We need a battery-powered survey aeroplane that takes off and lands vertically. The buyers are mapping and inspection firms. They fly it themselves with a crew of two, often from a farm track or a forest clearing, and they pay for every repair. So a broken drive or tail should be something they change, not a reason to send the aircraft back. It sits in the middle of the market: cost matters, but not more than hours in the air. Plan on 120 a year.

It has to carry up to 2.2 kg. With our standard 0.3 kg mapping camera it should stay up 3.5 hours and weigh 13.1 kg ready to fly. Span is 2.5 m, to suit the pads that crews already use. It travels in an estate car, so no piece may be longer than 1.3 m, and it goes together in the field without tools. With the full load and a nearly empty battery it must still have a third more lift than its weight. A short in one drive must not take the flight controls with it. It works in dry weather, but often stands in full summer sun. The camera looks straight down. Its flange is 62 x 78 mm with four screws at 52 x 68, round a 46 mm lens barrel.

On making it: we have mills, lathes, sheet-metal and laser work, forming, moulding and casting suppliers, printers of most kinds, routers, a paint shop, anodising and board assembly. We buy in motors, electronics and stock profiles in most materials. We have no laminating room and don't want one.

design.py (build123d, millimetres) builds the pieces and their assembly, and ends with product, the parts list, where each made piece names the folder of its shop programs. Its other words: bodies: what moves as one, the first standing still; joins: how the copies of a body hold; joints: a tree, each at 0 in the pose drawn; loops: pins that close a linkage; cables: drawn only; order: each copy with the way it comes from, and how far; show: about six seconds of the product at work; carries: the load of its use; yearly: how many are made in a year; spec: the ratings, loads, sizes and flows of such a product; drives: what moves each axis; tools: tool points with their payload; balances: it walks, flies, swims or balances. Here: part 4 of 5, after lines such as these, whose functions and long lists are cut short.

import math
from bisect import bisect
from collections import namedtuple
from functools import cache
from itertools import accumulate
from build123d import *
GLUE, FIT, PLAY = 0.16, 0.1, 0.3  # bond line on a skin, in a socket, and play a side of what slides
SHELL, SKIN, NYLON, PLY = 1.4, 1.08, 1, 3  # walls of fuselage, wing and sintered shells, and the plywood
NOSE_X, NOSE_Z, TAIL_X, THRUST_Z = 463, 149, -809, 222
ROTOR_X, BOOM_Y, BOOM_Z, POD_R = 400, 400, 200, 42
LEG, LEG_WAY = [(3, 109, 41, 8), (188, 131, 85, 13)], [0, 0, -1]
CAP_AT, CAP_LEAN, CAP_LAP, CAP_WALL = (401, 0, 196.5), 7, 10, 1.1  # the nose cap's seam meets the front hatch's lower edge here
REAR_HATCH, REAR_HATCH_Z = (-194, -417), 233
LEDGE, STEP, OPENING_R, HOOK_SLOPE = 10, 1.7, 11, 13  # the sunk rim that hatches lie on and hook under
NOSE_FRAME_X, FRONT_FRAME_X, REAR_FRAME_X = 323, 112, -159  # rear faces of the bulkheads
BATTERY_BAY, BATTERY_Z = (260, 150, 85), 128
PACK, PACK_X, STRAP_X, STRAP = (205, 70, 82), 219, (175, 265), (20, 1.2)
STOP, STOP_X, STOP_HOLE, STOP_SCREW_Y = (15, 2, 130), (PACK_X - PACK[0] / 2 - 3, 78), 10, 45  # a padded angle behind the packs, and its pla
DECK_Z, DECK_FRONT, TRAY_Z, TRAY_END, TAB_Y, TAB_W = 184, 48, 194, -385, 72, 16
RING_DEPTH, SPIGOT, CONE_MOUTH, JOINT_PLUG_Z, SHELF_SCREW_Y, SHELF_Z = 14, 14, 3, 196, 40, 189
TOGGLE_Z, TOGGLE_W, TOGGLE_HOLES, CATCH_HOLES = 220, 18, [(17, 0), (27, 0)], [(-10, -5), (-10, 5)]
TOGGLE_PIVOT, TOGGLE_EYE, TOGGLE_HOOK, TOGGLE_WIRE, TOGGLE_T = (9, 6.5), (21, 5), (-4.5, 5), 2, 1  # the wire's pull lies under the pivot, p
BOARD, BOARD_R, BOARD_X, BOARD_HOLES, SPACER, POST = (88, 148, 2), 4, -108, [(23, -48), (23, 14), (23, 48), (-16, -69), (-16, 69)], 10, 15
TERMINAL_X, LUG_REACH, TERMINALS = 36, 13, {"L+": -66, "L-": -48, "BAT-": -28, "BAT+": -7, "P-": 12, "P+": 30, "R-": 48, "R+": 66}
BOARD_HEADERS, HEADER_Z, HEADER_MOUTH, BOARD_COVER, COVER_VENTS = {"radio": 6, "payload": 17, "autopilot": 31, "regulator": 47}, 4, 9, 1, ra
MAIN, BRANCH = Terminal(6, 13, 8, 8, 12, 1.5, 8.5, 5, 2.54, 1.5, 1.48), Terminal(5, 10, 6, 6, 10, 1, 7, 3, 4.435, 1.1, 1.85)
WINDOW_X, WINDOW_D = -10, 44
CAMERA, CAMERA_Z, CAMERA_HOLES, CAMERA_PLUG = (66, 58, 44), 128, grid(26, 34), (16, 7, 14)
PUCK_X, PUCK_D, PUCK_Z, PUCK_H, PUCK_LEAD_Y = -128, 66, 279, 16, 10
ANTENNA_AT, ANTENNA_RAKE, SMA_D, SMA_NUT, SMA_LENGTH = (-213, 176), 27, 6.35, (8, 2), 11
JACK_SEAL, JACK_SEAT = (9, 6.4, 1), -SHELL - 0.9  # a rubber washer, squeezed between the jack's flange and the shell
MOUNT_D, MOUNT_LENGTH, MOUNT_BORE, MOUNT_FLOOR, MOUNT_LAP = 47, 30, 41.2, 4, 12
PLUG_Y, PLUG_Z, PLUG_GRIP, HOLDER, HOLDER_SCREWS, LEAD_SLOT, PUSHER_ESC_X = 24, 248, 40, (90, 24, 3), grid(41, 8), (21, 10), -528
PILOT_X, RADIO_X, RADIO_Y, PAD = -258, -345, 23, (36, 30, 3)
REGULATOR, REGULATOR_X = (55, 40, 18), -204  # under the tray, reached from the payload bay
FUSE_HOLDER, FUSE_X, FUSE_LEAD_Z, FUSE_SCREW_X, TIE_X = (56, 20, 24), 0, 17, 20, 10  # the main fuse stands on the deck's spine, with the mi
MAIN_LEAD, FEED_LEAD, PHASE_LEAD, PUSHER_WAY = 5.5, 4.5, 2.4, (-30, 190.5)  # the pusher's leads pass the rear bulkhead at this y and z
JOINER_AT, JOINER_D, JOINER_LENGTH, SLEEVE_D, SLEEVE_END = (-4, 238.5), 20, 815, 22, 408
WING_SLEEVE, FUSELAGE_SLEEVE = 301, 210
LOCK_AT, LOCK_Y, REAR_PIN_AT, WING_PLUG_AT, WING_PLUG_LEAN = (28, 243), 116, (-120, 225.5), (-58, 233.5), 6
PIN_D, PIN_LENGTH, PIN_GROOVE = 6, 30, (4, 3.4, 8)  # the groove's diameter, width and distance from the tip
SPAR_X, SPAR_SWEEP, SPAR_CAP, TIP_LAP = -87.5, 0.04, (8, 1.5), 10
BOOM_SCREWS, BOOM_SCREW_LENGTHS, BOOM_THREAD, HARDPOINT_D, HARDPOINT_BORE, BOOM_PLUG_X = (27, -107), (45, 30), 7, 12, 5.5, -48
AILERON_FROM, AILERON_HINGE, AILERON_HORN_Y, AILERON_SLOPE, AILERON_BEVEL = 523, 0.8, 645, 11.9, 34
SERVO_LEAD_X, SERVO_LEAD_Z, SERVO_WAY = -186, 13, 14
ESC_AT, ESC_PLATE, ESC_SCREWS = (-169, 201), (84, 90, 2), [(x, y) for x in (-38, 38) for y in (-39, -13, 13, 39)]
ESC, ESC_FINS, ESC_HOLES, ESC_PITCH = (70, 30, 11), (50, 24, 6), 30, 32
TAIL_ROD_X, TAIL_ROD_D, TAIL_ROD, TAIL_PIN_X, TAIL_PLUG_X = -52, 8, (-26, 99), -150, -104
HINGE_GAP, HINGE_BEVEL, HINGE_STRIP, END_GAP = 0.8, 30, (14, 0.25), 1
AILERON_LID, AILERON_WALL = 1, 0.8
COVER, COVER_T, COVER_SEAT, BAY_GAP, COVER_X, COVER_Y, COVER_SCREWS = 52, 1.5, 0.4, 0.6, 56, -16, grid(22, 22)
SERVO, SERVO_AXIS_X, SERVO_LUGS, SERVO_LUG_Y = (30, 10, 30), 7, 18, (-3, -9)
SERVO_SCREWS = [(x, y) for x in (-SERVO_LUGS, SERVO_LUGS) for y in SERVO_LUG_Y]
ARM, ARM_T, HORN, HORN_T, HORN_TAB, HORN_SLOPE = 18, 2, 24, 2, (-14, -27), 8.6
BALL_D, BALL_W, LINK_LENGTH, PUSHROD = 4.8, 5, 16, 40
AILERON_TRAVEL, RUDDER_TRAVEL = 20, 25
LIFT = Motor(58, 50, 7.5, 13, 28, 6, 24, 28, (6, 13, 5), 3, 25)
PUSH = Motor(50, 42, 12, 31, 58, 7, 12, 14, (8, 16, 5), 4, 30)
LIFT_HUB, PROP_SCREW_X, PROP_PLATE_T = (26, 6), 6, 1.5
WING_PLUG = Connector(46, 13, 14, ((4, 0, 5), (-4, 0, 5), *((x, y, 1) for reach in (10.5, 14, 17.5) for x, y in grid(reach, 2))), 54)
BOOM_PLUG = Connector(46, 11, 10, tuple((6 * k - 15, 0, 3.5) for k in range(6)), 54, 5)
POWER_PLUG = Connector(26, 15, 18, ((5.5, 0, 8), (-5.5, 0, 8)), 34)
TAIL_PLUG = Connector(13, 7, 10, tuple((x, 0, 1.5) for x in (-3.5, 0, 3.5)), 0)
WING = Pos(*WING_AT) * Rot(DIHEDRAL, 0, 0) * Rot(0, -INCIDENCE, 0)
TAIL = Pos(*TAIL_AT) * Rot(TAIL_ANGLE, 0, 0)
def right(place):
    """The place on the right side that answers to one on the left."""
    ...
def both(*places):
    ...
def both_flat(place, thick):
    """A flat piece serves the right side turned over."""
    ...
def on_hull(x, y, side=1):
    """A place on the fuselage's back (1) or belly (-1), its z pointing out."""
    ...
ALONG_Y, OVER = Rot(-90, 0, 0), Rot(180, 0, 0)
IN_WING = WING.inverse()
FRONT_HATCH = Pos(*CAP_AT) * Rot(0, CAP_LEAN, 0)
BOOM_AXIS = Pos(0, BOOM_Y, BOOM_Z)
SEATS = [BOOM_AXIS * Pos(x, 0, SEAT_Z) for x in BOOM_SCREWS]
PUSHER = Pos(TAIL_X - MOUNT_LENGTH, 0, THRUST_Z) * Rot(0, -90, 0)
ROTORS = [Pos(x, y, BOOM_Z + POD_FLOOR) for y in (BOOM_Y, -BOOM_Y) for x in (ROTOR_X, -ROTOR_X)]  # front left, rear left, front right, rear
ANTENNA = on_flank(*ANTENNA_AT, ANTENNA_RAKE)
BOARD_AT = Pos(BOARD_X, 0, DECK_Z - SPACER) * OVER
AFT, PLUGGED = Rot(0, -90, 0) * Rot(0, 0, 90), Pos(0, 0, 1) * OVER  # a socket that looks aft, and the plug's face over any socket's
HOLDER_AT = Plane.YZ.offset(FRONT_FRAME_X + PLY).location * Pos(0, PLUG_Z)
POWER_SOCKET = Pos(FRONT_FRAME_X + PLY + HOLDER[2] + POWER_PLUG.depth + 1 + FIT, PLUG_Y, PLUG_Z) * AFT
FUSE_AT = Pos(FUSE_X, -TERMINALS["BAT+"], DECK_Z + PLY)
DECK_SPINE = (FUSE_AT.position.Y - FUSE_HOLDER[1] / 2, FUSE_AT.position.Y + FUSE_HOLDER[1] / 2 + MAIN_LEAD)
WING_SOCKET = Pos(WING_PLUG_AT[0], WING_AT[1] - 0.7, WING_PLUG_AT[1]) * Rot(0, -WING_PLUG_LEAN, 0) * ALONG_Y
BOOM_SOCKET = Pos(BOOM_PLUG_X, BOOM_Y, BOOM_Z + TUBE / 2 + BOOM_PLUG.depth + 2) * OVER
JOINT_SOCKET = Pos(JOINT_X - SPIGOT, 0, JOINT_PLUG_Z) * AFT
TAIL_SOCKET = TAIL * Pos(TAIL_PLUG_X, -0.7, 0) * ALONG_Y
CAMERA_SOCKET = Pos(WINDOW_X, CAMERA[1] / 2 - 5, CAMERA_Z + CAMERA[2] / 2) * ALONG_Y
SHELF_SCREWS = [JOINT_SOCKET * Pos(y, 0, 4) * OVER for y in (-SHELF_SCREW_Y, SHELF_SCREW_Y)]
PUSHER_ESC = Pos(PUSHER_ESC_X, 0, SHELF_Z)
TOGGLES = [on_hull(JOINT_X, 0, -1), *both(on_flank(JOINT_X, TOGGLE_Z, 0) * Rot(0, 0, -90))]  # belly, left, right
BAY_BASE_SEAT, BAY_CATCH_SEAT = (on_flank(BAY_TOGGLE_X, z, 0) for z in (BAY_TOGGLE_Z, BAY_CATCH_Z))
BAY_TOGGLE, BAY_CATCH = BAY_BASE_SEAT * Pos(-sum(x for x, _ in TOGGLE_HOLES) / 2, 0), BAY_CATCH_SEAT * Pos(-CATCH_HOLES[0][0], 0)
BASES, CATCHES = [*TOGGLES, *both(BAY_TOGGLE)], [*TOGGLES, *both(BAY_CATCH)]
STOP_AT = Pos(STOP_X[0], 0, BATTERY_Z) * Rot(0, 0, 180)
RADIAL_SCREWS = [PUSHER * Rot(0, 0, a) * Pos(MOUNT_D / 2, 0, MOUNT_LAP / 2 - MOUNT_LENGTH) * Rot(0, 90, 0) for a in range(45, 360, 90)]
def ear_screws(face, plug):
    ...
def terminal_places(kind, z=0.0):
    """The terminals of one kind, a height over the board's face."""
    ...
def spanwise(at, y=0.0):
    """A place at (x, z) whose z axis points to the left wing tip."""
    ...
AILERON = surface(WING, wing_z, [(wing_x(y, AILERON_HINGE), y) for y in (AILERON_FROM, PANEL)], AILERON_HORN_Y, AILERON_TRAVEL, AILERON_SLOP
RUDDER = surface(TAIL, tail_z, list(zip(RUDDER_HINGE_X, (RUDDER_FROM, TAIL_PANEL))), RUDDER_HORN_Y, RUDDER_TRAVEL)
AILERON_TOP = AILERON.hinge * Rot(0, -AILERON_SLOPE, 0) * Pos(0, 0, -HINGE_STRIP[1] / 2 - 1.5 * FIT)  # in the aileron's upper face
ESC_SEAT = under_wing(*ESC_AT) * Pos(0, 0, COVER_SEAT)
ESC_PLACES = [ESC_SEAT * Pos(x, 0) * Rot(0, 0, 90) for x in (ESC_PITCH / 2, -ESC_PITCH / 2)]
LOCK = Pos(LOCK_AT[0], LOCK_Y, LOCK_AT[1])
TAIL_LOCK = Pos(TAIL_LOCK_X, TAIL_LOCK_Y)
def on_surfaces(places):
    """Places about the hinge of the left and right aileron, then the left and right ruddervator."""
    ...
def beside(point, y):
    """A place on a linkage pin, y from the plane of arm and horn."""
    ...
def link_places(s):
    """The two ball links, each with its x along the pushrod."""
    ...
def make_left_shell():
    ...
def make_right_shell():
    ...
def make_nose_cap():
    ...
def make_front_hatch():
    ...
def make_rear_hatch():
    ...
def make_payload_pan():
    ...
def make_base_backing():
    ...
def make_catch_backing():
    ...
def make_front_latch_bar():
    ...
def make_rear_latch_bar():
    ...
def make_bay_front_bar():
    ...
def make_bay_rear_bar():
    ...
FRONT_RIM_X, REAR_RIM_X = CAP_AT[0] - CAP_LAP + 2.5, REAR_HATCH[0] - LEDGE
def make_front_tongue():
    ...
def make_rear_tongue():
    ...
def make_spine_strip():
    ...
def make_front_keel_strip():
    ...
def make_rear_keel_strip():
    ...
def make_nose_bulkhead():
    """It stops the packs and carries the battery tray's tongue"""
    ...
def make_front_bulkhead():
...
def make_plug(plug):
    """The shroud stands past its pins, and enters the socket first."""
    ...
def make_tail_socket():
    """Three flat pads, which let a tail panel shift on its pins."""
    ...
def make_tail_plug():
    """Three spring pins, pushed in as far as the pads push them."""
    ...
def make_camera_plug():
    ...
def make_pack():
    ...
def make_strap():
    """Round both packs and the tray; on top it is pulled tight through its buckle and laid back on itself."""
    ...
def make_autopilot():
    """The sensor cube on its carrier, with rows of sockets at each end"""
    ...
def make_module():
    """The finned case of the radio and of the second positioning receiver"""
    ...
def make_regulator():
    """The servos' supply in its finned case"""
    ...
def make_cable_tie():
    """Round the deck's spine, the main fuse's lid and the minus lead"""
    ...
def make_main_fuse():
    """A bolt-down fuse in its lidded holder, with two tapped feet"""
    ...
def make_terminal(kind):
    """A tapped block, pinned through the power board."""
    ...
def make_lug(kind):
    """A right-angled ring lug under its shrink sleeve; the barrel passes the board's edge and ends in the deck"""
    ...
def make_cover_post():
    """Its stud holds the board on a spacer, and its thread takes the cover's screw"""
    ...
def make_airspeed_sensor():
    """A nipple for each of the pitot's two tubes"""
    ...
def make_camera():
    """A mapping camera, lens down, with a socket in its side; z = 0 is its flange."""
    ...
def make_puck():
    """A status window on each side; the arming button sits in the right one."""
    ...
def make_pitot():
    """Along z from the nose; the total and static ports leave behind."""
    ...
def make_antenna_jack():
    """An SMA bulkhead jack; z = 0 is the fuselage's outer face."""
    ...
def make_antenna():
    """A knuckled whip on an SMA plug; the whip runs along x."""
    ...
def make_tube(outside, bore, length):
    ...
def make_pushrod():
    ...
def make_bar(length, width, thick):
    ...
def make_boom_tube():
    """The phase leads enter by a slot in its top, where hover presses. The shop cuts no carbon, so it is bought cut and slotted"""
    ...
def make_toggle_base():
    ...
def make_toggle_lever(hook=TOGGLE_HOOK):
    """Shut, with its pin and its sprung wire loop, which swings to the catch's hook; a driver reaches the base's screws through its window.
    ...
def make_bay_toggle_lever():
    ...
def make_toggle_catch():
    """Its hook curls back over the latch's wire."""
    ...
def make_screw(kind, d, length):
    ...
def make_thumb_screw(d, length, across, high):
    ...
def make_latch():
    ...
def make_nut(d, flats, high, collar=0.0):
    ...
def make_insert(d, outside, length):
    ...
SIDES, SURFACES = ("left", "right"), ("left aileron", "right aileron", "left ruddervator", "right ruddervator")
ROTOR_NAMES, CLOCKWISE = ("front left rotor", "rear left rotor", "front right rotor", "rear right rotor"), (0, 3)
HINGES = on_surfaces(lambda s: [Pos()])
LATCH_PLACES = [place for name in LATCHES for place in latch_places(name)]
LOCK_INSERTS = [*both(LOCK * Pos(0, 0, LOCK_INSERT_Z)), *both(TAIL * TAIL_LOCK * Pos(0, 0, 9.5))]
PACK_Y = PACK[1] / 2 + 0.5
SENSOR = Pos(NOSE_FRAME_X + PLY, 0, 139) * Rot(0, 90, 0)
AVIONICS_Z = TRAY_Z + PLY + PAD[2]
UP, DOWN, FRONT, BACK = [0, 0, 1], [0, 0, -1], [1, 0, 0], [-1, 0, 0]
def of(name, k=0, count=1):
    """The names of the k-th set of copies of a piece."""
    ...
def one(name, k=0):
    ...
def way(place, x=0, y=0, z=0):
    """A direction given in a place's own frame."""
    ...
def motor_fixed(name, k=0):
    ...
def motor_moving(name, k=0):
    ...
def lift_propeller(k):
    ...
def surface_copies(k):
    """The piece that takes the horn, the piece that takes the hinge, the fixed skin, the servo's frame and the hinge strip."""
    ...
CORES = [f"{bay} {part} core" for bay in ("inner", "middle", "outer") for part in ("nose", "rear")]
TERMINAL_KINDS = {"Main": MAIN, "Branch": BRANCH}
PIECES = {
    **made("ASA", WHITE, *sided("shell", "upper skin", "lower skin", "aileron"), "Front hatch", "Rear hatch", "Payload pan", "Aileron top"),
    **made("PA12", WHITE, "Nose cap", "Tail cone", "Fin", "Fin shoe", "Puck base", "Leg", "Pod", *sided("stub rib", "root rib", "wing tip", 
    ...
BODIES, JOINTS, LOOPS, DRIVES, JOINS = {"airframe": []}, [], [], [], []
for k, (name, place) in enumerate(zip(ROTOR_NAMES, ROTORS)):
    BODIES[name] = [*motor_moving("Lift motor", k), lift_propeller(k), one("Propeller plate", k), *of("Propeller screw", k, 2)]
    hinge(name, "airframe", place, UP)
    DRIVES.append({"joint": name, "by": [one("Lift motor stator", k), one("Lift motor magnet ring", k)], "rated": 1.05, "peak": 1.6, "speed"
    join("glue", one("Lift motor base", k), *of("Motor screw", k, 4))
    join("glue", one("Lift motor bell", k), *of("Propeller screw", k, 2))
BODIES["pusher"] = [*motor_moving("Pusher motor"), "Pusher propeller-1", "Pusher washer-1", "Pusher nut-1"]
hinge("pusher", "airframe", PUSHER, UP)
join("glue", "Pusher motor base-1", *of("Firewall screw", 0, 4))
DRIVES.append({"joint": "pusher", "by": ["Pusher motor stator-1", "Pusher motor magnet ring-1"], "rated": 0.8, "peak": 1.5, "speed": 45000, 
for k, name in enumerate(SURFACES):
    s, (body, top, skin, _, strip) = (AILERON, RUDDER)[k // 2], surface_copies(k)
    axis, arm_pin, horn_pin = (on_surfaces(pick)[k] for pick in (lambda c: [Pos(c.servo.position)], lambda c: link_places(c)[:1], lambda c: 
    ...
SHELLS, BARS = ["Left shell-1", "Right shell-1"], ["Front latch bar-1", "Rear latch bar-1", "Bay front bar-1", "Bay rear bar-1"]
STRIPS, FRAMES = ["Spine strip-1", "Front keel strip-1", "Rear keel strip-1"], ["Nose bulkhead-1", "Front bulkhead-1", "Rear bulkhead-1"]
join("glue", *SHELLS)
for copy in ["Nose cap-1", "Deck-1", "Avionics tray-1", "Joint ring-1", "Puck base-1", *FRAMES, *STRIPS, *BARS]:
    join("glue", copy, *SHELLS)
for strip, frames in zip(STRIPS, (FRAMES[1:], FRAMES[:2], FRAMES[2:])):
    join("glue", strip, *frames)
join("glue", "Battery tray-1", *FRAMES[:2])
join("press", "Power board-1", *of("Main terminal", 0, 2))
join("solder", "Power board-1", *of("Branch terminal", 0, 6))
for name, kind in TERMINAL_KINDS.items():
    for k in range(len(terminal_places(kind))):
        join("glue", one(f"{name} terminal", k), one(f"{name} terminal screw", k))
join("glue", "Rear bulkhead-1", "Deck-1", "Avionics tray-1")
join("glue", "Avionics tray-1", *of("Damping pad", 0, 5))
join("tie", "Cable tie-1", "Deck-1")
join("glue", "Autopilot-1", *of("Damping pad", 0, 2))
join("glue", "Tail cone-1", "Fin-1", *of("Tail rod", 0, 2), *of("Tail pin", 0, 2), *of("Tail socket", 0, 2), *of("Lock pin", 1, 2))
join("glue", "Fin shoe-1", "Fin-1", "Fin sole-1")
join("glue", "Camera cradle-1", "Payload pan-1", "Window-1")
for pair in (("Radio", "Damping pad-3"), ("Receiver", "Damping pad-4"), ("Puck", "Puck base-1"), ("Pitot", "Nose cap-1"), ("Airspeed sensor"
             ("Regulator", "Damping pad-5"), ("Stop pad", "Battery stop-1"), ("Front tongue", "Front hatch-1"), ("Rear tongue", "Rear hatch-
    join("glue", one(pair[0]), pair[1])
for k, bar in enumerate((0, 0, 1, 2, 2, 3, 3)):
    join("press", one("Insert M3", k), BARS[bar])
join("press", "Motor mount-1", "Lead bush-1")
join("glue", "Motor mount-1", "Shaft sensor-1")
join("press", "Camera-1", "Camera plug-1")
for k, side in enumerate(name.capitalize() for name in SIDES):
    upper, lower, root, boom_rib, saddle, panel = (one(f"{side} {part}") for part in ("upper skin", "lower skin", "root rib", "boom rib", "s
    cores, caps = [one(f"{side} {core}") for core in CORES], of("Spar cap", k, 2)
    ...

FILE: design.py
# The faces of the screwed connectors, in the order of their screws.
SCREWED = {"Wing socket": (WING_PLUG, both(WING_SOCKET)), "Wing plug": (WING_PLUG, both(WING_SOCKET * PLUGGED)),
           "Boom socket": (BOOM_PLUG, both(BOOM_SOCKET)), "Boom plug": (BOOM_PLUG, both(BOOM_SOCKET * PLUGGED)),
           "Joint socket": (WING_PLUG, [JOINT_SOCKET]), "Joint plug": (WING_PLUG, [JOINT_SOCKET * PLUGGED]), "Power plug": (POWER_PLUG, both(POWER_SOCKET * PLUGGED))}
CONNECTORS = {one(name, k): (plug, face) for name, (plug, faces) in SCREWED.items() for k, face in enumerate(faces)}


def put(copies, direction=None, travel=40):
    return {"put": [copies] if isinstance(copies, str) else copies, **({"from": direction, "travel": travel} if direction else {})}


def aside(name, steps, direction, travel):
    """Builds a group on the bench, then puts it in."""
    return [{"group": name, "steps": steps}, put("@" + name, direction, travel)]


def connector_steps(copy):
    """Sets a connector in its seat with its leads on, and screws it down."""
    out = way(CONNECTORS[copy][1], z=1)
    return [put(copy, out, 25), put(of("Connector screw", list(CONNECTORS).index(copy), 2), out, 25)]


def surface_steps(k):
    """Hinges a control surface, screws its servo in and links the two."""
    name, (body, top, _, _, strip) = SURFACES[k], surface_copies(k)
    cover = on_surfaces(lambda s: [s.cover])[k]
    up, down, out = way(HINGES[k], z=1), way(HINGES[k], z=-1), way(HINGES[k], y=(-1) ** k)
    links = on_surfaces(link_places)[2 * k:2 * k + 2]
    ends = [[one("Ball link", 2 * k + i), one("Link ball", 2 * k + i)] for i in (0, 1)]
    return [*aside(name, [put(body), *([put(top, up)] if top != body else []), put(one("Horn", k), down)], way(both((WING, TAIL)[k // 2])[k % 2], x=-1), 80),
            put(strip, up),
            *aside(f"{name} cover", [put(one("Servo cover", k)), put([one("Servo case", k), one("Servo arm", k)], way(cover, z=1)), put(of("Servo screw", k, 4), way(cover, z=-1))], way(cover, z=-1), 40),
            put(of("Cover screw", k, 4), way(cover, z=-1)),
            *aside(f"{name} link", [put(ends[0]), put(one("Pushrod", k), way(links[0], x=1)), put(ends[1], way(links[0], x=1))], out, 30),
            put(of("Link screw", k, 2), out, 25), put(of("Link nut", k, 2), [-v for v in out], 15)]


def boom_steps(k):
    side = SIDES[k].capitalize()
    steps = [put(one(f"{side} saddle")), put(one("Boom tube", k), FRONT, 540), put([one("Slot liner", k), *of("Boom yoke", k, 2)], UP), put(of("Insert M5", k, 2), UP), *connector_steps(one("Boom plug", k)),
             put(one("Leg bar", k), LEG_WAY), put(one("Leg", k), LEG_WAY, 185), put(one("Leg sole", k), DOWN)]
    for i, end in ((2 * k, FRONT), (2 * k + 1, BACK)):
        steps += [put(one("Motor carrier", i), end), put(one("Pod", i), end, 255), put(motor_fixed("Lift motor", i) + motor_moving("Lift motor", i), UP), put(of("Motor screw", i, 4), DOWN),
                  put(lift_propeller(i), UP), put(one("Propeller plate", i), UP), put(of("Propeller screw", i, 2), UP)]
    return steps


def wing_steps(k):
    side, up, inward = SIDES[k].capitalize(), way(both(WING)[k], z=1), [0, -(-1) ** k, 0]
    into, out = way(both(WING * ESC_SEAT)[k], z=1), way(both(WING * ESC_SEAT)[k], z=-1)
    inside = [one(f"{side} controller frame"), one(f"{side} servo frame"), one("Spar cap", 2 * k + 1), one("Spar web", k), one(f"{side} root rib"), one(f"{side} boom rib"),
              one("Spar cap", 2 * k), one("Rear web", k), one(f"{side} wing tip"), *(one(f"{side} {core}") for core in CORES)]
    return [put(one(f"{side} lower skin")), *(put(copy, up, 50) for copy in inside), put(one("Wing sleeve", k), inward, 325), put(one(f"{side} upper skin"), up, 50),
            put([one("Front hardpoint", k), one("Rear hardpoint", k)], DOWN, 50), put(one("Insert M3", 7 + k), UP),
            *connector_steps(one("Wing plug", k)), *connector_steps(one("Boom socket", k)),
            *aside(f"{SIDES[k]} controllers", [put(one("Controller plate", k)), put(of("Speed controller", k, 2), into), put(of("Controller screw", k, 4), out)], out, 40),
            put(of("Plate screw", k, 8), out), *surface_steps(k), *aside(f"{SIDES[k]} boom", boom_steps(k), DOWN, 80),
            put([one("Front boom screw", k), one("Rear boom screw", k)], UP, 60)]


def shell_steps(k):
    return [put(SHELLS[k]), put(one(f"{SIDES[k].capitalize()} stub rib"), [0, (-1) ** k, 0], 70), put(one("Catch backing", k), [0, -(-1) ** k, 0], 130),
            *(put(one(part, k), way(both(ANTENNA)[k], z=-1), 120) for part in ("Jack seal", "Antenna jack")), put(one("Jack nut", k), way(both(ANTENNA)[k], z=1), 20)]


def on_terminals(part):
    return [copy for name, kind in TERMINAL_KINDS.items() for copy in of(f"{name} {part}", 0, len(terminal_places(kind)))]


def catch_steps(k):
    return [put(copies, way(CATCHES[k], z=1), 20) for copies in (one("Toggle catch", k), of("Catch screw", k, 2))]


def toggle_steps(k, lever):
    """A latch's wire is hooked in its catch, and its base screwed down."""
    return [{"put": [one("Toggle base", k), lever], "path": [way(BASES[k], x=-2.5), way(BASES[k], z=20)]}, put(of("Toggle screw", k, 2), way(BASES[k], z=1), 25)]


def hatch_steps(name, edge, pivot):
    """A hatch is slid in tongue first, then laid down."""
    slide = way(on_hull(edge, 0) * Rot(0, HOOK_SLOPE + 1, 0), x=-1)
    return [{"group": f"{name} hatch", "steps": [put(f"{name} hatch-1"), put(f"{name} tongue-1", DOWN, 80)]},
            {"put": [f"@{name} hatch"], "turn": {"at": pivot, "axis": [0, 1, 0], "angle": 1}, "path": [[8 * v for v in slide], [0, 0, 90]]}]


TAIL_OUT = [way(place, y=(-1) ** k) for k, place in enumerate(both(TAIL))]
PACK_TILT = 28
ORDER = [
    *shell_steps(0), put(BARS[:2], [0, -1, 0], 130),
    *aside("frame", [
        put("Front bulkhead-1"), put("Battery tray-1", FRONT, 80), put("Nose bulkhead-1", FRONT), put("Plug holder-1", FRONT), put(of("Holder screw", 0, 4), BACK),
        *connector_steps("Power plug-1"), *connector_steps("Power plug-2"),
        put("Battery stop-1", UP), put(of("Stop screw", 0, 2), UP), put(of("Stop nut", 0, 2), DOWN, 12), put("Stop pad-1", UP), put(STRIPS[1], DOWN), put(STRIPS[0], UP),
        *aside("rear frame", [put("Rear bulkhead-1"), put("Deck-1", FRONT), put("Avionics tray-1", BACK), put(of("Spacer", 0, 5), DOWN), put(of("Tray screw", 0, 5), UP),
                              *aside("board", [put("Power board-1"), put(on_terminals("terminal"), DOWN)], DOWN, 40), put(of("Cover post", 0, 5), DOWN),
                              put(on_terminals("lug"), DOWN), put(on_terminals("terminal screw"), DOWN),
                              put("Main fuse-1", UP), put(["Tray screw-8", "Tray screw-9"], DOWN), put("Damping pad-5", DOWN), put("Regulator-1", DOWN),
                              {"put": ["Cable tie-1"], "in_place": "tied"}, put(STRIPS[2], DOWN)], DOWN, 40)], [0, -1, 0], 130),
    put("Joint ring-1", [0, -1, 0], 130),
    put("Nose cap-1", [0, -1, 0], 130), *aside("right half", shell_steps(1), [0, -1, 0], 130),
    *({"put": [bar], "path": [[x, 0, 0], [0, 0, -60]]} for bar, x in zip(BARS[2:], (-10, 10))), put("Fuselage sleeve-1", [0, 1, 0], 230),
    {"put": ["Terminal cover-1"], "path": [[0, 0, -18], [70, 0, 0], [0, 0, -90]]}, put(of("Board screw", 0, 5), DOWN, 20),
    *(step for k in (0, 1) for step in (put([one("Lock pin", k), one("Rear pin", k)], [0, (-1) ** k, 0]), *connector_steps(one("Wing socket", k)))), *connector_steps("Joint socket-1"),
    *(put(one("Insert M3", k), way(place, z=1)) for k, place in enumerate(LATCH_PLACES)),
    *aside("tail cone", [
        put("Tail cone-1"), put("Fin-1", DOWN), put("Fin shoe-1", DOWN), put("Fin sole-1", DOWN),
        *(put([one("Tail rod", k), one("Lock pin", 2 + k), one("Tail pin", k), one("Tail socket", k)], TAIL_OUT[k], 50) for k in (0, 1)),
        *(step for k in range(3) for step in catch_steps(k)),
        *aside("pusher drive", [put("Motor mount-1"), put("Lead bush-1", DOWN), put(motor_fixed("Pusher motor") + motor_moving("Pusher motor"), BACK), put(of("Firewall screw", 0, 4), FRONT),
                               put("Shaft sensor-1", FRONT)], BACK, 40),
        *(put(one("Mount screw", k), way(place, z=1)) for k, place in enumerate(RADIAL_SCREWS)),
        *aside("shelf", [put("Controller shelf-1"), *connector_steps("Joint plug-1"), put("Pusher controller-1", UP), put(["Tray screw-6", "Tray screw-7"], DOWN)], FRONT, 135),
        put(of("Shelf screw", 0, 2), FRONT)], BACK, 40),
    *(step for k in range(3) for step in toggle_steps(k, one("Toggle lever", k))),
    put(of("Damping pad", 0, 4), UP, 100), put(["Autopilot-1", "Radio-1", "Receiver-1"], UP, 100),
    {"put": ["Airspeed sensor-1"], "path": [[8, 0, 0], [0, 0, 140]]}, put("Pitot-1", FRONT), put("Puck base-1", UP), put("Puck-1", UP),
    *(step for k, side in enumerate(SIDES) for step in (
        *aside(f"{side} tail", [put(one(f"{side.capitalize()} tail panel")), put(one("Insert M3", 9 + k), way(both(TAIL)[k], z=1)), put(one("Tail plug", k), [-v for v in TAIL_OUT[k]]),
                                *surface_steps(2 + k)], TAIL_OUT[k], 120), put(one("Tail lock screw", k), way(both(TAIL)[k], z=1)))),
    put("Pusher propeller-1", BACK, 50), put("Pusher washer-1", BACK), put("Pusher nut-1", BACK),
    put("Joiner-1", [0, 1, 0], 535),
    *(step for k, side in enumerate(SIDES) for step in (*aside(f"{side} wing", wing_steps(k), [0, (-1) ** k, 0], 325), put(one("Wing lock screw", k), UP))),
    *(put(one("Antenna", k), way(place, z=1), 20) for k, place in enumerate(both(ANTENNA))),
    *({**put(one("Battery pack", k), way(Rot(0, -PACK_TILT, 0), x=1), 330), "turn": {"at": [PACK_X - PACK[0] / 2, 0, BATTERY_Z + STOP[0]], "axis": [0, -1, 0], "angle": PACK_TILT}} for k in (0, 1)),
    {"put": of("Battery strap", 0, 2), "in_place": "threaded"}, {"put": of("Power socket", 0, 2), "path": [[70, 0, 0], [0, 0, 60]]},
    *aside("payload", [put("Payload pan-1"), put("Camera cradle-1", UP, 90), put("Window-1", UP, 90), put("Camera-1", UP, 90), put(of("Camera screw", 0, 4), UP, 70),
                       put("Camera plug-1", [0, 1, 0], 15), *(put(one("Base backing", k), way(BASES[3 + k], z=-1), 20) for k in (0, 1))], DOWN, 100),
    *(step for k in (0, 1) for step in (*catch_steps(3 + k), *toggle_steps(3 + k, one("Bay toggle lever", k)))),
    *hatch_steps("Front", FRONT_RIM_X, list(CAP_AT)), *hatch_steps("Rear", REAR_RIM_X, [REAR_HATCH[0], 0, REAR_HATCH_Z + 20]),
    *(put(one("Latch", k), way(place, z=1), 20) for k, place in enumerate(LATCH_PLACES)),
]


def cable(d, colour, points, ways):
    return {"d": d, "finish": f"{colour} rubber", "through": [["airframe", list(p), list(w.normalized())] for p, w in zip(points, ways)]}


def lead(d, colour, *points):
    """A cable through points on the airframe; it passes each midway between the directions from the last and to the next."""
    points = [Vector(*p) for p in points]
    ways = [(points[min(k + 1, len(points) - 1)] - p).normalized() + (p - points[max(k - 1, 0)]).normalized() if 0 < k < len(points) - 1
            else points[min(k + 1, len(points) - 1)] - points[max(k - 1, 0)] for k, p in enumerate(points)]
    return cable(d, colour, points, ways)


def bent(d, colour, *corners):
    """A cable in straight runs, which bends round each corner at three diameters' radius."""
    corners = [Vector(*p) for p in corners]
    runs = [(b - a).normalized() for a, b in zip(corners, corners[1:])]
    through = [(corners[0], runs[0])]
    for corner, u, v in zip(corners[1:], runs, runs[1:]):
        half = math.radians(u.get_angle(v)) / 2
        reach, crest = 3 * d * math.tan(half), corner + (v - u).normalized() * 3 * d * (1 / math.cos(half) - 1)
        through += [(corner - u * reach, u), (crest, u + v), (corner + v * reach, v)]
    return cable(d, colour, *zip(*through, (corners[-1], runs[-1])))


def leads(d, colour, *points, laid=lead):
    """A cable on the left, and its like on the right."""
    return [laid(d, colour, *points), laid(d, colour, *((x, -y, z) for x, y, z in points))]


def supply_leads(d, *points):
    """Plus and minus side by side."""
    return [lead(d, colour, *((x, y + side * d / 2, z) for x, y, z in points)) for side, colour in ((1, "red"), (-1, "black"))]


def servo_leads(across, *points):
    """Three cores side by side, on the left and on the right."""
    return [core for k, colour in enumerate(("brown", "red", "orange"), -1) for core in leads(1.1, colour, *(Vector(*p) + Vector(*across) * 1.2 * k for p in points))]


def within(place, *points):
    return [tuple((place * Pos(*p)).position) for p in points]


def lug(name, rise):
    """A lead's end in its lug, and a point straight up from it."""
    return within(BOARD_AT * Pos(TERMINAL_X + LUG_REACH, TERMINALS[name], -SPACER - PLY), (0, 0, 0), (0, 0, -rise))


def header(name):
    """A lead's end in its header on the board's rear edge, and a point straight out; the autopilot's header is half the size."""
    size = 0.5 if name == "autopilot" else 1
    return within(BOARD_AT * Pos(-BOARD[0] / 2, BOARD_HEADERS[name], BOARD[2] + size * HEADER_Z), (size * HEADER_MOUTH, 0, 0), (-9, 0, 0))


def behind(face, x, plug=WING_PLUG, reach=9):
    """A point behind a connector's half, and the lead's end on it."""
    return within(face, (x, 0, -plug.depth - plug.cups - reach), (x, 0, -plug.depth - plug.cups))


def poles(face, reach=9):
    return [behind(face, x, reach=reach) for x, _, _ in WING_PLUG.contacts[:2]]


def phase_leads(end, k):
    """The k-th phase of the front (1) or rear (-1) lift motor: from its controller to the boom's socket, and from the plug through the tube."""
    x, esc, lane, low = end * BOOM_PLUG.contacts[3 + k][0], WAY_X + end * (ESC_PITCH / 2 + 4 * (k - 1)), 2.6 * (k - 1), -6.6 + 2.6 * k
    in_wing = [*within(WING, (esc, ESC_OUT, 4), (esc, ESC_OUT + 8, 4)), *behind(BOOM_SOCKET, x, BOOM_PLUG, 11.5)]
    in_boom = [behind(BOOM_SOCKET * PLUGGED, x, BOOM_PLUG)[1], *within(BOOM_AXIS, (BOOM_PLUG_X + x, 0, low), (280 * end, lane, low), (325 * end, lane, 5.3),
                                                                       ((ROTOR_X - LIFT.can / 2 + 1) * end, lane, 5.3))]
    return [*leads(PHASE_LEAD, "blue", *in_wing, laid=bent), *leads(PHASE_LEAD, "blue", *in_boom, laid=bent)]

PACK_TOP, PILOT_FRONT, PILOT_BACK, TIED_Y, TIED_Z = BATTERY_Z + PACK[2], PILOT_X + 47, PILOT_X - 47, DECK_SPINE[1] - MAIN_LEAD / 2, DECK_Z + PLY + FUSE_LEAD_Z
SOCKET_BACK, PLUG_BACK = (POWER_SOCKET.position.X + reach for reach in (PLUG_GRIP, -1 - POWER_PLUG.depth))
FUSE_ENDS = within(FUSE_AT, *((side * FUSE_HOLDER[0] / 2, 0, FUSE_LEAD_Z) for side in (1, -1)))
CONTACT_Y, SIGNAL_X, WAY_X = POWER_PLUG.contacts[0][0], 14, ESC_AT[0]
ESC_IN, ESC_OUT, PUSHER_IN, PUSHER_LEAD_Z = ESC_AT[1] - ESC[0] / 2, ESC_AT[1] + ESC[0] / 2, PUSHER_ESC_X + ESC[0] / 2, SHELF_Z + 7
IN_ROOT, IN_CONE, CAMERA_LEAD = IN_WING * WING_SOCKET * PLUGGED, JOINT_SOCKET * PLUGGED, within(CAMERA_SOCKET, (0, 0, CAMERA_PLUG[2] + 9), (0, 0, CAMERA_PLUG[2]))
# Rails: 45.6 V from two 6S packs in series, through the anti-spark connectors and the 175 A main fuse to the power board (8 AWG, on 250 A terminals;
#   60 A in hover, 120 in transition with the full payload, 183 for seconds).
#   The packs carry the sockets, each with its plus on the right, so the link joins the left pack's plus to the right pack's minus. Pulling either stops every drive.
#   Each branch has a fuse of its own on the board, so that a short in one leaves the others and the flight controls alive:
#   45.6 V through 80 A, an 85 A terminal, 10 AWG, 73 A at most, and a wing connector to two 60 A controllers; three thin-wall 14 AWG phases through the boom connector to each lift motor.
#   45.6 V through 60 A, 10 AWG, 37 A at most, and the joint's connector to the pusher's 60 A controller; three thin-wall 14 AWG phases along the tail cone to its motor.
#   45.6 V through 3 A to the 25 A regulator, and its 7.4 V to the autopilot's servo rail: four servos, 6 A stalled.
#   7.4 V 0.55 A to the radio alone, through a 2 A fuse and a step-down of its own.
#   7.4 V, up to 2 A, to the payload, through another fuse and step-down; the camera's leads have slack to let the payload pan down.
#   5 V 1.5 A through a third, with current and voltage sense, to the autopilot: receiver, airspeed sensor and the puck, whose arming button inhibits all five controllers.
#   The autopilot's pulses reach the lift controllers and aileron servos through the wing connectors, the pusher's controller and the tail servos through the joint's.
# The heavy leads run in pairs above the deck, clear of the payload bay; the pusher's pair, which passes under the compass, is twisted and drawn side by side
CABLES = [
    *(bent(5, colour, (222, y + dy, PACK_TOP), (222, y + dy, PLUG_Z), (SOCKET_BACK, y + dy, PLUG_Z)) for y in (PLUG_Y, -PLUG_Y) for dy, colour in ((-CONTACT_Y, "red"), (CONTACT_Y, "black"))),
    bent(5, "blue", *((PLUG_BACK - back, side * (PLUG_Y - CONTACT_Y), PLUG_Z) for back, side in ((0, 1), (24, 1), (24, -1), (0, -1)))),
    bent(MAIN_LEAD, "red", (PLUG_BACK, -PLUG_Y - CONTACT_Y, PLUG_Z), (90, -PLUG_Y - CONTACT_Y, PLUG_Z), (44, FUSE_AT.position.Y, TIED_Z), FUSE_ENDS[0]),
    bent(MAIN_LEAD, "red", FUSE_ENDS[1], *lug("BAT+", FUSE_LEAD_Z)[::-1]),
    bent(MAIN_LEAD, "black", (PLUG_BACK, PLUG_Y + CONTACT_Y, PLUG_Z), (90, PLUG_Y + CONTACT_Y, PLUG_Z), (44, TIED_Y, TIED_Z), (-30, TIED_Y, TIED_Z), *lug("BAT-", FUSE_LEAD_Z)[::-1]),
    *(wire for name, colour, end in zip(("L+", "L-"), ("red", "black"), poles(WING_SOCKET, 24)) for wire in leads(FEED_LEAD, colour, *lug(name, 22), *end, laid=bent)),
    *leads(3.5, "grey", (PILOT_FRONT, 16, 209), (-190, 20, 214), (-150, 28, 232), (-100, 48, 238), (-78, 68, 233), *behind(WING_SOCKET, -SIGNAL_X)),
    *(wire for pole, z, colour in ((4, 7, "red"), (-4, 3.4, "black")) for fork, esc in ((1.8, 7), (-1.8, -7)) for wire in leads(
        3.4, colour, *within(WING, *behind(IN_ROOT, pole + fork)[::-1], (WAY_X + esc / 2, 60, z), (WAY_X + esc, 128, z), (WAY_X + esc, 146, z), (WAY_X + esc + pole / 2, ESC_IN, z - 1)))),
    *(wire for side in (1, -1) for wire in leads(1.8, "grey", *within(
        WING, *behind(IN_ROOT, side * SIGNAL_X)[::-1], (WAY_X + 7 * side, 46, 12), (WAY_X + 8 * side, 140, 11), (WAY_X + 15 * side, ESC_IN, 4)))),
    *(wire for end in (1, -1) for k in range(3) for wire in phase_leads(end, k)),
    *servo_leads(FRONT, *within(WING, *behind(IN_ROOT, -10)[::-1], (WAY_X - 1, 50, 13), (WAY_X, 70, 12.5), (WAY_X, 140, 11), (WAY_X - 6, 175, 10), (WAY_X - 25, 236, 10.2), (SERVO_LEAD_X - 3, 276, SERVO_LEAD_Z),
                                (SERVO_LEAD_X, 298, SERVO_LEAD_Z), (SERVO_LEAD_X, 314, SERVO_LEAD_Z), (SERVO_LEAD_X, 450, 8), (SERVO_LEAD_X, 575, 6), (-176, AILERON_HORN_Y + SERVO_FACE - SERVO[2], 3))),
    *(bent(FEED_LEAD, colour, *lug(name, 20), (-125, PUSHER_WAY[0] + dy, PUSHER_WAY[1]), (-175, PUSHER_WAY[0] + dy, PUSHER_WAY[1]), (-250, PUSHER_WAY[0] + dy, 168), (-330, dy, 172), *end)
      for name, colour, dy, end in zip(("P+", "P-"), ("red", "black"), (-FEED_LEAD / 2, FEED_LEAD / 2), poles(JOINT_SOCKET, 30)[::-1])),
    *(lead(FEED_LEAD, colour, *points[::-1], (PUSHER_IN, points[0][1], PUSHER_LEAD_Z)) for colour, points in zip(("black", "red"), poles(IN_CONE))),
    lead(1.8, "grey", (PILOT_BACK, 0, 206), (-340, 0, 206), (-385, -4, 206), (-415, -10, 199), *behind(JOINT_SOCKET, -10)),
    lead(1.8, "grey", *behind(IN_CONE, -10)[::-1], (PUSHER_IN, -10, PUSHER_LEAD_Z)),
    *(lead(PHASE_LEAD, "black", (PUSHER_ESC_X - ESC[0] / 2, 2 * y, PUSHER_LEAD_Z), (-600, 2 * y, 199), (-658, y, 204 + z), (-756, y, 216 + z), (-800, y, 220 + z),
           *within(PUSHER * MOUNT_LEAD, (-7, y, -17 + z), (z, y, -7), (z, y, 3), (3 + z, y, 14), (11, y, 14 + z), (14, y, 6), (14, y, 0.5)))
      for y, z in ((-1.3, -0.8), (0, 1.5), (1.3, -0.8))),
    lead(1.8, "grey", (PUSHER_ESC_X - ESC[0] / 2, 9, PUSHER_LEAD_Z), (-600, 9, 199), (-658, 6, 200), (-756, 6, 211), (-800, 5, 216), *within(PUSHER, (-1, 5, -14), (0, 5, -MOUNT_FLOOR - 2))),
    *servo_leads(UP, (PILOT_BACK, 18, 212), (-318, 22, 220), (-380, 22, 218), (-415, 17, 202), *behind(JOINT_SOCKET, 16)),
    *servo_leads(UP, *behind(IN_CONE, 16)[::-1], (-500, 17, 207), (-600, 10, 208), (-658, 7, 208), (-690, 2, 214), *within(TAIL, (TAIL_PLUG_X + 4, -27, -2)), *behind(TAIL_SOCKET, 0, TAIL_PLUG)),
    *servo_leads(FRONT, *within(TAIL, (TAIL_PLUG_X, 10.3, 0), (TAIL_PLUG_X, 30, 0)), *within(TAIL * RUDDER.hinge * RUDDER.cover, (0, -32, 7), (0, SERVO_FACE - SERVO[2] - COVER_Y, 7))),
    lead(3.5, "grey", *header("autopilot"), (-182, -38, 171), (-199, -48, 192), (-204, -44, 218), (-212, -28, 233), (PILOT_X + 40, -14, 226), (PILOT_X + 40, -13, 216)),
    *supply_leads(1.5, *header("radio"), (-174, 8, 165), (-190, 36, 170), (-200, 48, 192), (-204, 42, 214), (-224, 30, 220), (-265, 27, 214), (RADIO_X + 25, 26, 210)),
    *supply_leads(1.5, *header("payload"), (-168, -14, 156), (-150, 4, 142), (-112, 40, 138), (-50, 62, 138), (30, 66, 140), (60, 52, 158), (30, 62, 170), (-4, 62, 158), *CAMERA_LEAD),
    *supply_leads(1.8, *header("regulator"), (-176, -40, 160), (-176, -22, 163), (-165, -14, 176), (-169, -12, 182), (REGULATOR_X + REGULATOR[0] / 2, -12, 182)),
    *supply_leads(2, (REGULATOR_X - REGULATOR[0] / 2, 10, 182), (-248, 16, 181), (-266, 38, 185), (-276, 44, 198), (-286, 36, 209), (-298, 22, 224), (-298, 13, 216)),
    *leads(3, "clear", (NOSE_X - 24, 1.4, NOSE_Z), (415, 3, 148), (370, 4, 140), (NOSE_FRAME_X + PLY + 15, 4, 139)),
    lead(2.5, "grey", (NOSE_FRAME_X + 8, 0, 130), (336, 0, 121), (325, 0, 115), (290, 0, 113), (113, 0, 113), (70, 16, 114), (36, 56, 146), (4, 68, 178), (-6, 60, 197), (-22, 44, 214), (-50, 18, 222), (-100, 0, 223),
         (-170, 0, 216), (PILOT_FRONT, 0, 209)),
    lead(2.5, "black", *CAMERA_LEAD[::-1], (0, 56, 140), (44, 44, 142), (56, 36, 164), (14, 44, 178), (-12, 40, 196), (-40, 22, 215), (-100, -6, 218), (-170, -6, 213), (PILOT_FRONT, -6, 207)),
    lead(3.5, "black", (PUCK_X, PUCK_LEAD_Y, PUCK_Z), (PUCK_X, PUCK_LEAD_Y, 262), (-142, 9, 242), (-180, 8, 225), (PILOT_FRONT, 7, 212)),
    lead(2.5, "black", (PUCK_X, -PUCK_LEAD_Y, PUCK_Z), (PUCK_X, -PUCK_LEAD_Y, 262), (-142, -16, 243), (-200, -30, 232), (-290, -32, 212), (RADIO_X + 25, -30, 207)),
    lead(2.5, "black", (RADIO_X + 25, 34, 207), (-305, 36, 207), (-284, 52, 196), (-262, 58, 180), (-225, 62, 178), *within(ANTENNA, (0, 0, -19), (0, 0, -12))),
    lead(2.5, "black", (RADIO_X + 25, 8, 204), (-313, 0, 203), (-308, -28, 203), (-284, -52, 196), (-262, -58, 180), (-225, -62, 178), *within(right(ANTENNA), (0, 0, -19), (0, 0, -12))),
    *leads(2.5, "grey", (RADIO_X + 25, 14, 210), (PILOT_BACK, 12, 210)),
]

SPIN = [(-1 if k in CLOCKWISE else 1) for k in range(4)]


def rotors(turns):
    return {name: 360 * turns * hand for name, hand in zip(ROTOR_NAMES, SPIN)}


def controls(roll, pitch, yaw):
    return dict(zip(SURFACES, (roll * AILERON_TRAVEL, -roll * AILERON_TRAVEL, (pitch + yaw) * RUDDER_TRAVEL, (pitch - yaw) * RUDDER_TRAVEL)))


product = {
    "name": "Fixed-wing VTOL survey drone", "yearly": 120, "balances": True,
    "pieces": PIECES, "bodies": BODIES, "joins": JOINS, "joints": JOINTS, "loops": LOOPS, "drives": DRIVES, "cables": CABLES, "order": ORDER,
    "tools": [{"on": "Camera-1", "at": [WINDOW_X, 0, WINDOW_Z], "payload_kg": 2.2}],
    "carries": [{"on": ["Camera cradle-1"], "newtons": 22}],
    "show": [{"move": rotors(3), "seconds": 1.5, "steady": True}, {"move": {**rotors(5.25), "pusher": 720}, "seconds": 1.2, "steady": True},
             *({"move": {**controls(*stick), "pusher": 720 * (k + 2)}, "seconds": 0.7, "steady": True} for k, stick in enumerate(((1, 1, 0), (-1, -1, 0), (0.5, 0, 1), (-0.5, 0, -1), (0, 0, 0))))],
    # Cruise is flown at 1.3 times the stall: 21.7 m/s, or 23.1 with the full payload. It takes 366 W from the packs and 12 for the avionics, and two minutes' hover at 2.7 kW take 90 Wh.
    # That is 3.6 h on the whole charge; with a tenth in reserve 3.2 h, and 2.7 with the full payload. The watts are a flight's mean.
    "spec": {"grams": 13100, "size": [None, 2500, None], "volts": 45.6, "watts": 400, "run_hours": 3.5,
             "loads": [*({"on": one("Lift motor base", k), "newtons": 60, "way": UP} for k in (0, 1)), {"on": "Pusher motor base-1", "newtons": 43, "way": FRONT}]},
}

if __name__ == "__main__":
    here, on_edge, plates, pusher_seat = Location(), Rot(90, 0, 0), Pos(0, 0, -ESC_PLATE[2]), PUSHER * Pos(0, 0, PUSH.seat)
    covers = [p for s in (AILERON, RUDDER) for p in both_flat(s.panel * s.hinge * s.cover * Pos(0, 0, -COVER_T), COVER_T)]
    heads = [seat * Pos(0, 0, length - BOOM_THREAD) for seat, length in zip(SEATS, BOOM_SCREW_LENGTHS)]
    boom_ends = both(BOOM_AXIS, BOOM_AXIS * Rot(0, 0, 180))
    hubs = [p * Pos(0, 0, LIFT.seat + LIFT_HUB[1] / 2) for p in ROTORS]
    assembly = Compound(children=[
        here * make_left_shell(),  # Left shell-1
        here * make_right_shell(),  # Right shell-1
        here * make_nose_cap(),  # Nose cap-1
        FRONT_HATCH * make_front_hatch(),  # Front hatch-1
        here * make_rear_hatch(),  # Rear hatch-1
        here * make_payload_pan(),  # Payload pan-1
        here * make_front_latch_bar(),  # Front latch bar-1
        here * make_rear_latch_bar(),  # Rear latch bar-1
        here * make_bay_front_bar(),  # Bay front bar-1
        here * make_bay_rear_bar(),  # Bay rear bar-1
        here * make_front_tongue(),  # Front tongue-1
        here * make_rear_tongue(),  # Rear tongue-1
        *[p * make_latch() for p in LATCH_PLACES],  # Latch
        *[p * make_insert(3, 4, 4) for p in [q * Pos(0, 0, -STEP - FIT) for q in LATCH_PLACES] + LOCK_INSERTS],  # Insert M3
        Plane.YZ.offset(NOSE_FRAME_X).location * make_nose_bulkhead(),  # Nose bulkhead-1
        Plane.YZ.offset(FRONT_FRAME_X).location * make_front_bulkhead(),  # Front bulkhead-1
        Plane.YZ.offset(REAR_FRAME_X).location * make_rear_bulkhead(),  # Rear bulkhead-1
        Pos(0, 0, BATTERY_Z - PLY) * make_battery_tray(),  # Battery tray-1
        Pos(0, 0, DECK_Z) * make_deck(),  # Deck-1
        Pos(0, 0, TRAY_Z) * make_avionics_tray(),  # Avionics tray-1
        here * make_spine_strip(),  # Spine strip-1
        here * make_front_keel_strip(),  # Front keel strip-1
        here * make_rear_keel_strip(),  # Rear keel strip-1
        here * make_left_stub_rib(),  # Left stub rib-1
        here * make_right_stub_rib(),  # Right stub rib-1
        spanwise(JOINER_AT, -FUSELAGE_SLEEVE / 2) * make_tube(SLEEVE_D, JOINER_D + FIT, FUSELAGE_SLEEVE),  # Fuselage sleeve-1
        spanwise(JOINER_AT, -JOINER_LENGTH / 2) * make_tube(JOINER_D, 17, JOINER_LENGTH),  # Joiner-1
        *[p * make_lock_pin() for p in both(LOCK * ALONG_Y) + both(TAIL * TAIL_LOCK * ALONG_Y)],  # Lock pin
        *[p * make_tube(PIN_D, 0, PIN_LENGTH) for p in both(spanwise(REAR_PIN_AT, 94))],  # Rear pin
        *[p * make_socket(WING_PLUG) for p in both(WING_SOCKET)],  # Wing socket
        here * make_joint_ring(),  # Joint ring-1
        here * make_tail_cone(),  # Tail cone-1
        JOINT_SOCKET * make_socket(WING_PLUG),  # Joint socket-1
        JOINT_SOCKET * PLUGGED * make_plug(WING_PLUG),  # Joint plug-1
        *[p * make_screw("TAPPING", 2.2, 6.5) for plug, face in CONNECTORS.values() for p in ear_screws(face, plug)],  # Connector screw
        here * make_controller_shelf(),  # Controller shelf-1
        *[p * make_screw("TAPPING", 2.9, 9.5) for p in SHELF_SCREWS],  # Shelf screw
        *[p * make_toggle_base() for p in BASES],  # Toggle base
        *[p * make_toggle_lever() for p in TOGGLES],  # Toggle lever
        *[p * make_bay_toggle_lever() for p in both(BAY_TOGGLE)],  # Bay toggle lever
        *[p * make_toggle_catch() for p in CATCHES],  # Toggle catch
        *[p * make_base_backing() for p in both(BAY_BASE_SEAT)],  # Base backing
        *[p * make_catch_backing() for p in both(BAY_CATCH_SEAT)],  # Catch backing
        *[p * Pos(*at, TOGGLE_T) * make_screw("TAPPING", 2.9, 9.5) for p in BASES for at in TOGGLE_HOLES],  # Toggle screw
        *[p * Pos(*at, TOGGLE_T) * make_screw("TAPPING", 2.9, 9.5) for p in CATCHES for at in CATCH_HOLES],  # Catch screw
        here * make_fin(),  # Fin-1
        here * make_fin_shoe(),  # Fin shoe-1
        here * make_fin_sole(),  # Fin sole-1
        *[Pos(PACK_X, y, BATTERY_Z) * make_pack() for y in (PACK_Y, -PACK_Y)],  # Battery pack
        *[Pos(x, 0, BATTERY_Z + (PACK[2] - PLY) / 2) * make_strap() for x in STRAP_X],  # Battery strap
        HOLDER_AT * make_plug_holder(),  # Plug holder-1
        *[HOLDER_AT * Pos(*at, -PLY) * OVER * make_screw("TAPPING", 2.9, 9.5) for at in HOLDER_SCREWS],  # Holder screw
        *[p * make_power_socket() for p in both(POWER_SOCKET)],  # Power socket
        *[p * make_plug(POWER_PLUG) for p in both(POWER_SOCKET * PLUGGED)],  # Power plug
        STOP_AT * make_battery_stop(),  # Battery stop-1
        STOP_AT * Pos(0, 0, STOP[0] / 2) * Rot(0, -90, 0) * make_stop_pad(),  # Stop pad-1
        *[STOP_AT * p * make_screw("ISO7380", 3, 10) for p in STOP_SCREWS],  # Stop screw
        *[STOP_AT * p * Pos(0, 0, -STOP[1] - PLY) * OVER * make_nut(3, 5.5, 2.4, 1.5) for p in STOP_SCREWS],  # Stop nut
        BOARD_AT * make_power_board(),  # Power board-1
        *[BOARD_AT * Pos(*at, -SPACER) * make_tube(6, 3, SPACER) for at in BOARD_HOLES],  # Spacer
        *[BOARD_AT * Pos(*at, -SPACER - PLY) * OVER * make_screw("ISO7380", 3, 8) for at in BOARD_HOLES],  # Tray screw
        *[PUSHER_ESC * Pos(x, 0, -PLY) * OVER * make_screw("ISO7380", 3, 8) for x in (-ESC_HOLES, ESC_HOLES)],  # Tray screw
        *[FUSE_AT * Pos(x, 0, -PLY) * OVER * make_screw("ISO7380", 3, 8) for x in (-FUSE_SCREW_X, FUSE_SCREW_X)],  # Tray screw
        FUSE_AT * make_main_fuse(),  # Main fuse-1
        *[p * make_terminal(MAIN) for p in terminal_places(MAIN)],  # Main terminal
        *[p * make_lug(MAIN) for p in terminal_places(MAIN, MAIN.high)],  # Main lug
        *[p * make_screw("ISO7380", MAIN.d, MAIN.screw) for p in terminal_places(MAIN, MAIN.high + MAIN.thick)],  # Main terminal screw
        *[p * make_terminal(BRANCH) for p in terminal_places(BRANCH)],  # Branch terminal
        *[p * make_lug(BRANCH) for p in terminal_places(BRANCH, BRANCH.high)],  # Branch lug
        *[p * make_screw("ISO7380", BRANCH.d, BRANCH.screw) for p in terminal_places(BRANCH, BRANCH.high + BRANCH.thick)],  # Branch terminal screw
        *[BOARD_AT * Pos(*at, BOARD[2]) * make_cover_post() for at in BOARD_HOLES],  # Cover post
        BOARD_AT * make_terminal_cover(),  # Terminal cover-1
        *[BOARD_AT * Pos(*at, BOARD[2] + POST + BOARD_COVER) * make_screw("ISO7380", 3, 6) for at in BOARD_HOLES],  # Board screw
        *[Pos(x, y, TRAY_Z + PLY) * make_damping_pad() for x, y in ((PILOT_X + 25, 0), (PILOT_X - 25, 0), (RADIO_X, RADIO_Y), (RADIO_X, -RADIO_Y))],  # Damping pad
        Pos(REGULATOR_X, 0, TRAY_Z - PAD[2]) * make_damping_pad(),  # Damping pad-5
        Pos(REGULATOR_X, 0, TRAY_Z - PAD[2]) * OVER * make_regulator(),  # Regulator-1
        Pos(TIE_X, sum(DECK_SPINE) / 2, DECK_Z) * make_cable_tie(),  # Cable tie-1
        Pos(PILOT_X, 0, AVIONICS_Z) * make_autopilot(),  # Autopilot-1
        Pos(RADIO_X, RADIO_Y, AVIONICS_Z) * make_module(),  # Radio-1
        Pos(RADIO_X, -RADIO_Y, AVIONICS_Z) * make_module(),  # Receiver-1
        SENSOR * make_airspeed_sensor(),  # Airspeed sensor-1
        Pos(NOSE_X, 0, NOSE_Z) * Rot(0, 90, 0) * make_pitot(),  # Pitot-1
        here * make_puck_base(),  # Puck base-1
        Pos(PUCK_X, 0, PUCK_Z) * make_puck(),  # Puck-1
        *[p * make_antenna_jack() for p in both(ANTENNA)],  # Antenna jack
        *[p * Pos(0, 0, JACK_SEAT) * make_tube(*JACK_SEAL) for p in both(ANTENNA)],  # Jack seal
        *[p * make_nut(SMA_D, *SMA_NUT) for p in both(ANTENNA)],  # Jack nut
        *[p * make_antenna() for p in both(ANTENNA)],  # Antenna

        here * make_camera_cradle(),  # Camera cradle-1
        Pos(WINDOW_X, 0, WINDOW_Z) * make_window(),  # Window-1
        Pos(WINDOW_X, 0, CAMERA_Z) * make_camera(),  # Camera-1
        CAMERA_SOCKET * make_camera_plug(),  # Camera plug-1
        *[Pos(WINDOW_X + x, y, CAMERA_Z + 3) * make_screw("TAPPING", 2.9, 9.5) for x, y in CAMERA_HOLES],  # Camera screw

        WING * make_left_upper_skin(),  # Left upper skin-1
        WING * make_left_lower_skin(),  # Left lower skin-1
        right(WING) * make_right_upper_skin(),  # Right upper skin-1
        right(WING) * make_right_lower_skin(),  # Right lower skin-1
        WING * make_left_wing_tip(),  # Left wing tip-1
        right(WING) * make_right_wing_tip(),  # Right wing tip-1
        WING * make_left_root_rib(),  # Left root rib-1
        right(WING) * make_right_root_rib(),  # Right root rib-1
        WING * make_left_boom_rib(),  # Left boom rib-1
        right(WING) * make_right_boom_rib(),  # Right boom rib-1
        WING * make_left_inner_nose_core(),  # Left inner nose core-1
        right(WING) * make_right_inner_nose_core(),  # Right inner nose core-1
        WING * make_left_inner_rear_core(),  # Left inner rear core-1
        right(WING) * make_right_inner_rear_core(),  # Right inner rear core-1
        WING * make_left_middle_nose_core(),  # Left middle nose core-1
        right(WING) * make_right_middle_nose_core(),  # Right middle nose core-1
        WING * make_left_middle_rear_core(),  # Left middle rear core-1
        right(WING) * make_right_middle_rear_core(),  # Right middle rear core-1
        WING * make_left_outer_nose_core(),  # Left outer nose core-1
        right(WING) * make_right_outer_nose_core(),  # Right outer nose core-1
        WING * make_left_outer_rear_core(),  # Left outer rear core-1
        right(WING) * make_right_outer_rear_core(),  # Right outer rear core-1
        *[p * make_spar_web() for p in both_flat(WING * web_place(*(spar_edge(y, 1, 0) for y in SPAR_ENDS)), PLY)],  # Spar web
        *[p * make_bar(SPAR_ENDS[1] - SPAR_ENDS[0], *SPAR_CAP) for p in both(WING * cap_place(1), WING * cap_place(-1))],  # Spar cap
        *[p * make_rear_web() for p in both_flat(WING * web_place(*map(rear_web_point, REAR_WEB_ENDS)), PLY)],  # Rear web
        *[p * make_tube(SLEEVE_D, JOINER_D + FIT, WING_SLEEVE) for p in both(spanwise(JOINER_AT, SLEEVE_END - WING_SLEEVE))],  # Wing sleeve
        *[p * make_plug(WING_PLUG) for p in both(WING_SOCKET * PLUGGED)],  # Wing plug
        *[p * make_thumb_screw(3, LOCK_SCREW, 8, 5) for p in both(LOCK * Pos(0, 0, PIN_GROOVE[0] / 2 + LOCK_SCREW))],  # Wing lock screw
        WING * make_left_controller_frame(),  # Left controller frame-1
        right(WING) * make_right_controller_frame(),  # Right controller frame-1
        *[p * make_controller_plate() for p in both(WING * ESC_SEAT * plates)],  # Controller plate
        *[p * make_controller() for p in both(*(WING * q for q in ESC_PLACES))],  # Speed controller
        PUSHER_ESC * make_controller(),  # Pusher controller-1
        *[p * make_screw("ISO7380", 3, 6) for p in both(*(WING * q * Pos(x, 0) * plates * OVER for q in ESC_PLACES for x in (-ESC_HOLES, ESC_HOLES)))],  # Controller screw
        *[p * make_screw("TAPPING", 2.2, 6.5) for p in both(*(WING * ESC_SEAT * Pos(*at) * plates * OVER for at in ESC_SCREWS))],  # Plate screw
        WING * make_left_servo_frame(),  # Left servo frame-1
        right(WING) * make_right_servo_frame(),  # Right servo frame-1
        WING * AILERON_TOP * make_left_aileron(),  # Left aileron-1
        right(WING * AILERON_TOP) * make_right_aileron(),  # Right aileron-1
        *[p * make_aileron_top() for p in both_flat(WING * AILERON_TOP * Pos(0, 0, -AILERON_LID), AILERON_LID)],  # Aileron top
        *[p * make_aileron_hinge() for p in both_flat(strip_place(AILERON), HINGE_STRIP[1])],  # Aileron hinge

        TAIL * make_left_tail_panel(),  # Left tail panel-1
        right(TAIL) * make_right_tail_panel(),  # Right tail panel-1
        TAIL * make_left_ruddervator(),  # Left ruddervator-1
        right(TAIL) * make_right_ruddervator(),  # Right ruddervator-1
        *[p * make_ruddervator_hinge() for p in both_flat(strip_place(RUDDER), HINGE_STRIP[1])],  # Ruddervator hinge
        *[p * make_tube(TAIL_ROD_D, 5, TAIL_ROD[1] - TAIL_ROD[0]) for p in both(TAIL * Pos(TAIL_ROD_X, TAIL_ROD[0]) * ALONG_Y)],  # Tail rod
        *[p * make_tube(4, 0, 24) for p in both(TAIL * Pos(TAIL_PIN_X, -12) * ALONG_Y)],  # Tail pin
        *[p * make_tail_socket() for p in both(TAIL_SOCKET)],  # Tail socket
        *[p * make_tail_plug() for p in both(TAIL_SOCKET * PLUGGED)],  # Tail plug
        *[p * make_thumb_screw(3, 10, 8, 5) for p in both(TAIL * TAIL_LOCK * Pos(0, 0, PIN_GROOVE[0] / 2 + 10))],  # Tail lock screw

        *[p * make_servo_cover() for p in covers],  # Servo cover
        *[p * make_screw("TAPPING", 2.2, 6.5) for p in on_surfaces(lambda s: [s.cover * Pos(x, y, -COVER_T) * OVER for x, y in COVER_SCREWS])],  # Cover screw
        *[p * make_servo_case() for p in on_surfaces(lambda s: [s.servo])],  # Servo case
        *[p * make_servo_arm() for p in on_surfaces(lambda s: [beside(s.servo.position, 0) * Rot(0, 0, 90)])],  # Servo arm
        *[p * make_screw("ISO7045", 2, 6) for p in on_surfaces(lambda s: [s.cover * Pos(x, y, -COVER_T) * OVER for x, y in SERVO_SCREWS])],  # Servo screw
        *[p * make_horn() for s in (AILERON, RUDDER) for p in both_flat(s.panel * s.hinge * s.horn * Pos(0, HORN_T / 2) * on_edge, HORN_T)],  # Horn
        *[p * make_ball_link() for p in on_surfaces(link_places)],  # Ball link
        *[p * make_link_ball() for p in on_surfaces(link_places)],  # Link ball
        *[p * make_pushrod() for p in on_surfaces(lambda s: [link_places(s)[0] * Pos(((s.eye - s.arm_eye).length + PUSHROD) / 2, 0) * Rot(0, 90, 0)])],  # Pushrod
        *[p * make_screw("ISO4762", 2, 10) for p in on_surfaces(lambda s: [q * Pos(0, 0, BALL_W / 2) for q in link_places(s)])],  # Link screw
        *[p * make_nut(2, 4, 1.6) for p in on_surfaces(lambda s: [q * Pos(0, 0, -BALL_W / 2 - ARM_T) * OVER for q in link_places(s)])],  # Link nut

        BOOM_AXIS * make_left_saddle(),  # Left saddle-1
        right(BOOM_AXIS) * make_right_saddle(),  # Right saddle-1
        *[p * make_boom_tube() for p in both(BOOM_AXIS)],  # Boom tube
        *[p * make_pod() for p in boom_ends],  # Pod
        *[p * Pos(ROTOR_X, 0) * make_motor_carrier() for p in boom_ends],  # Motor carrier
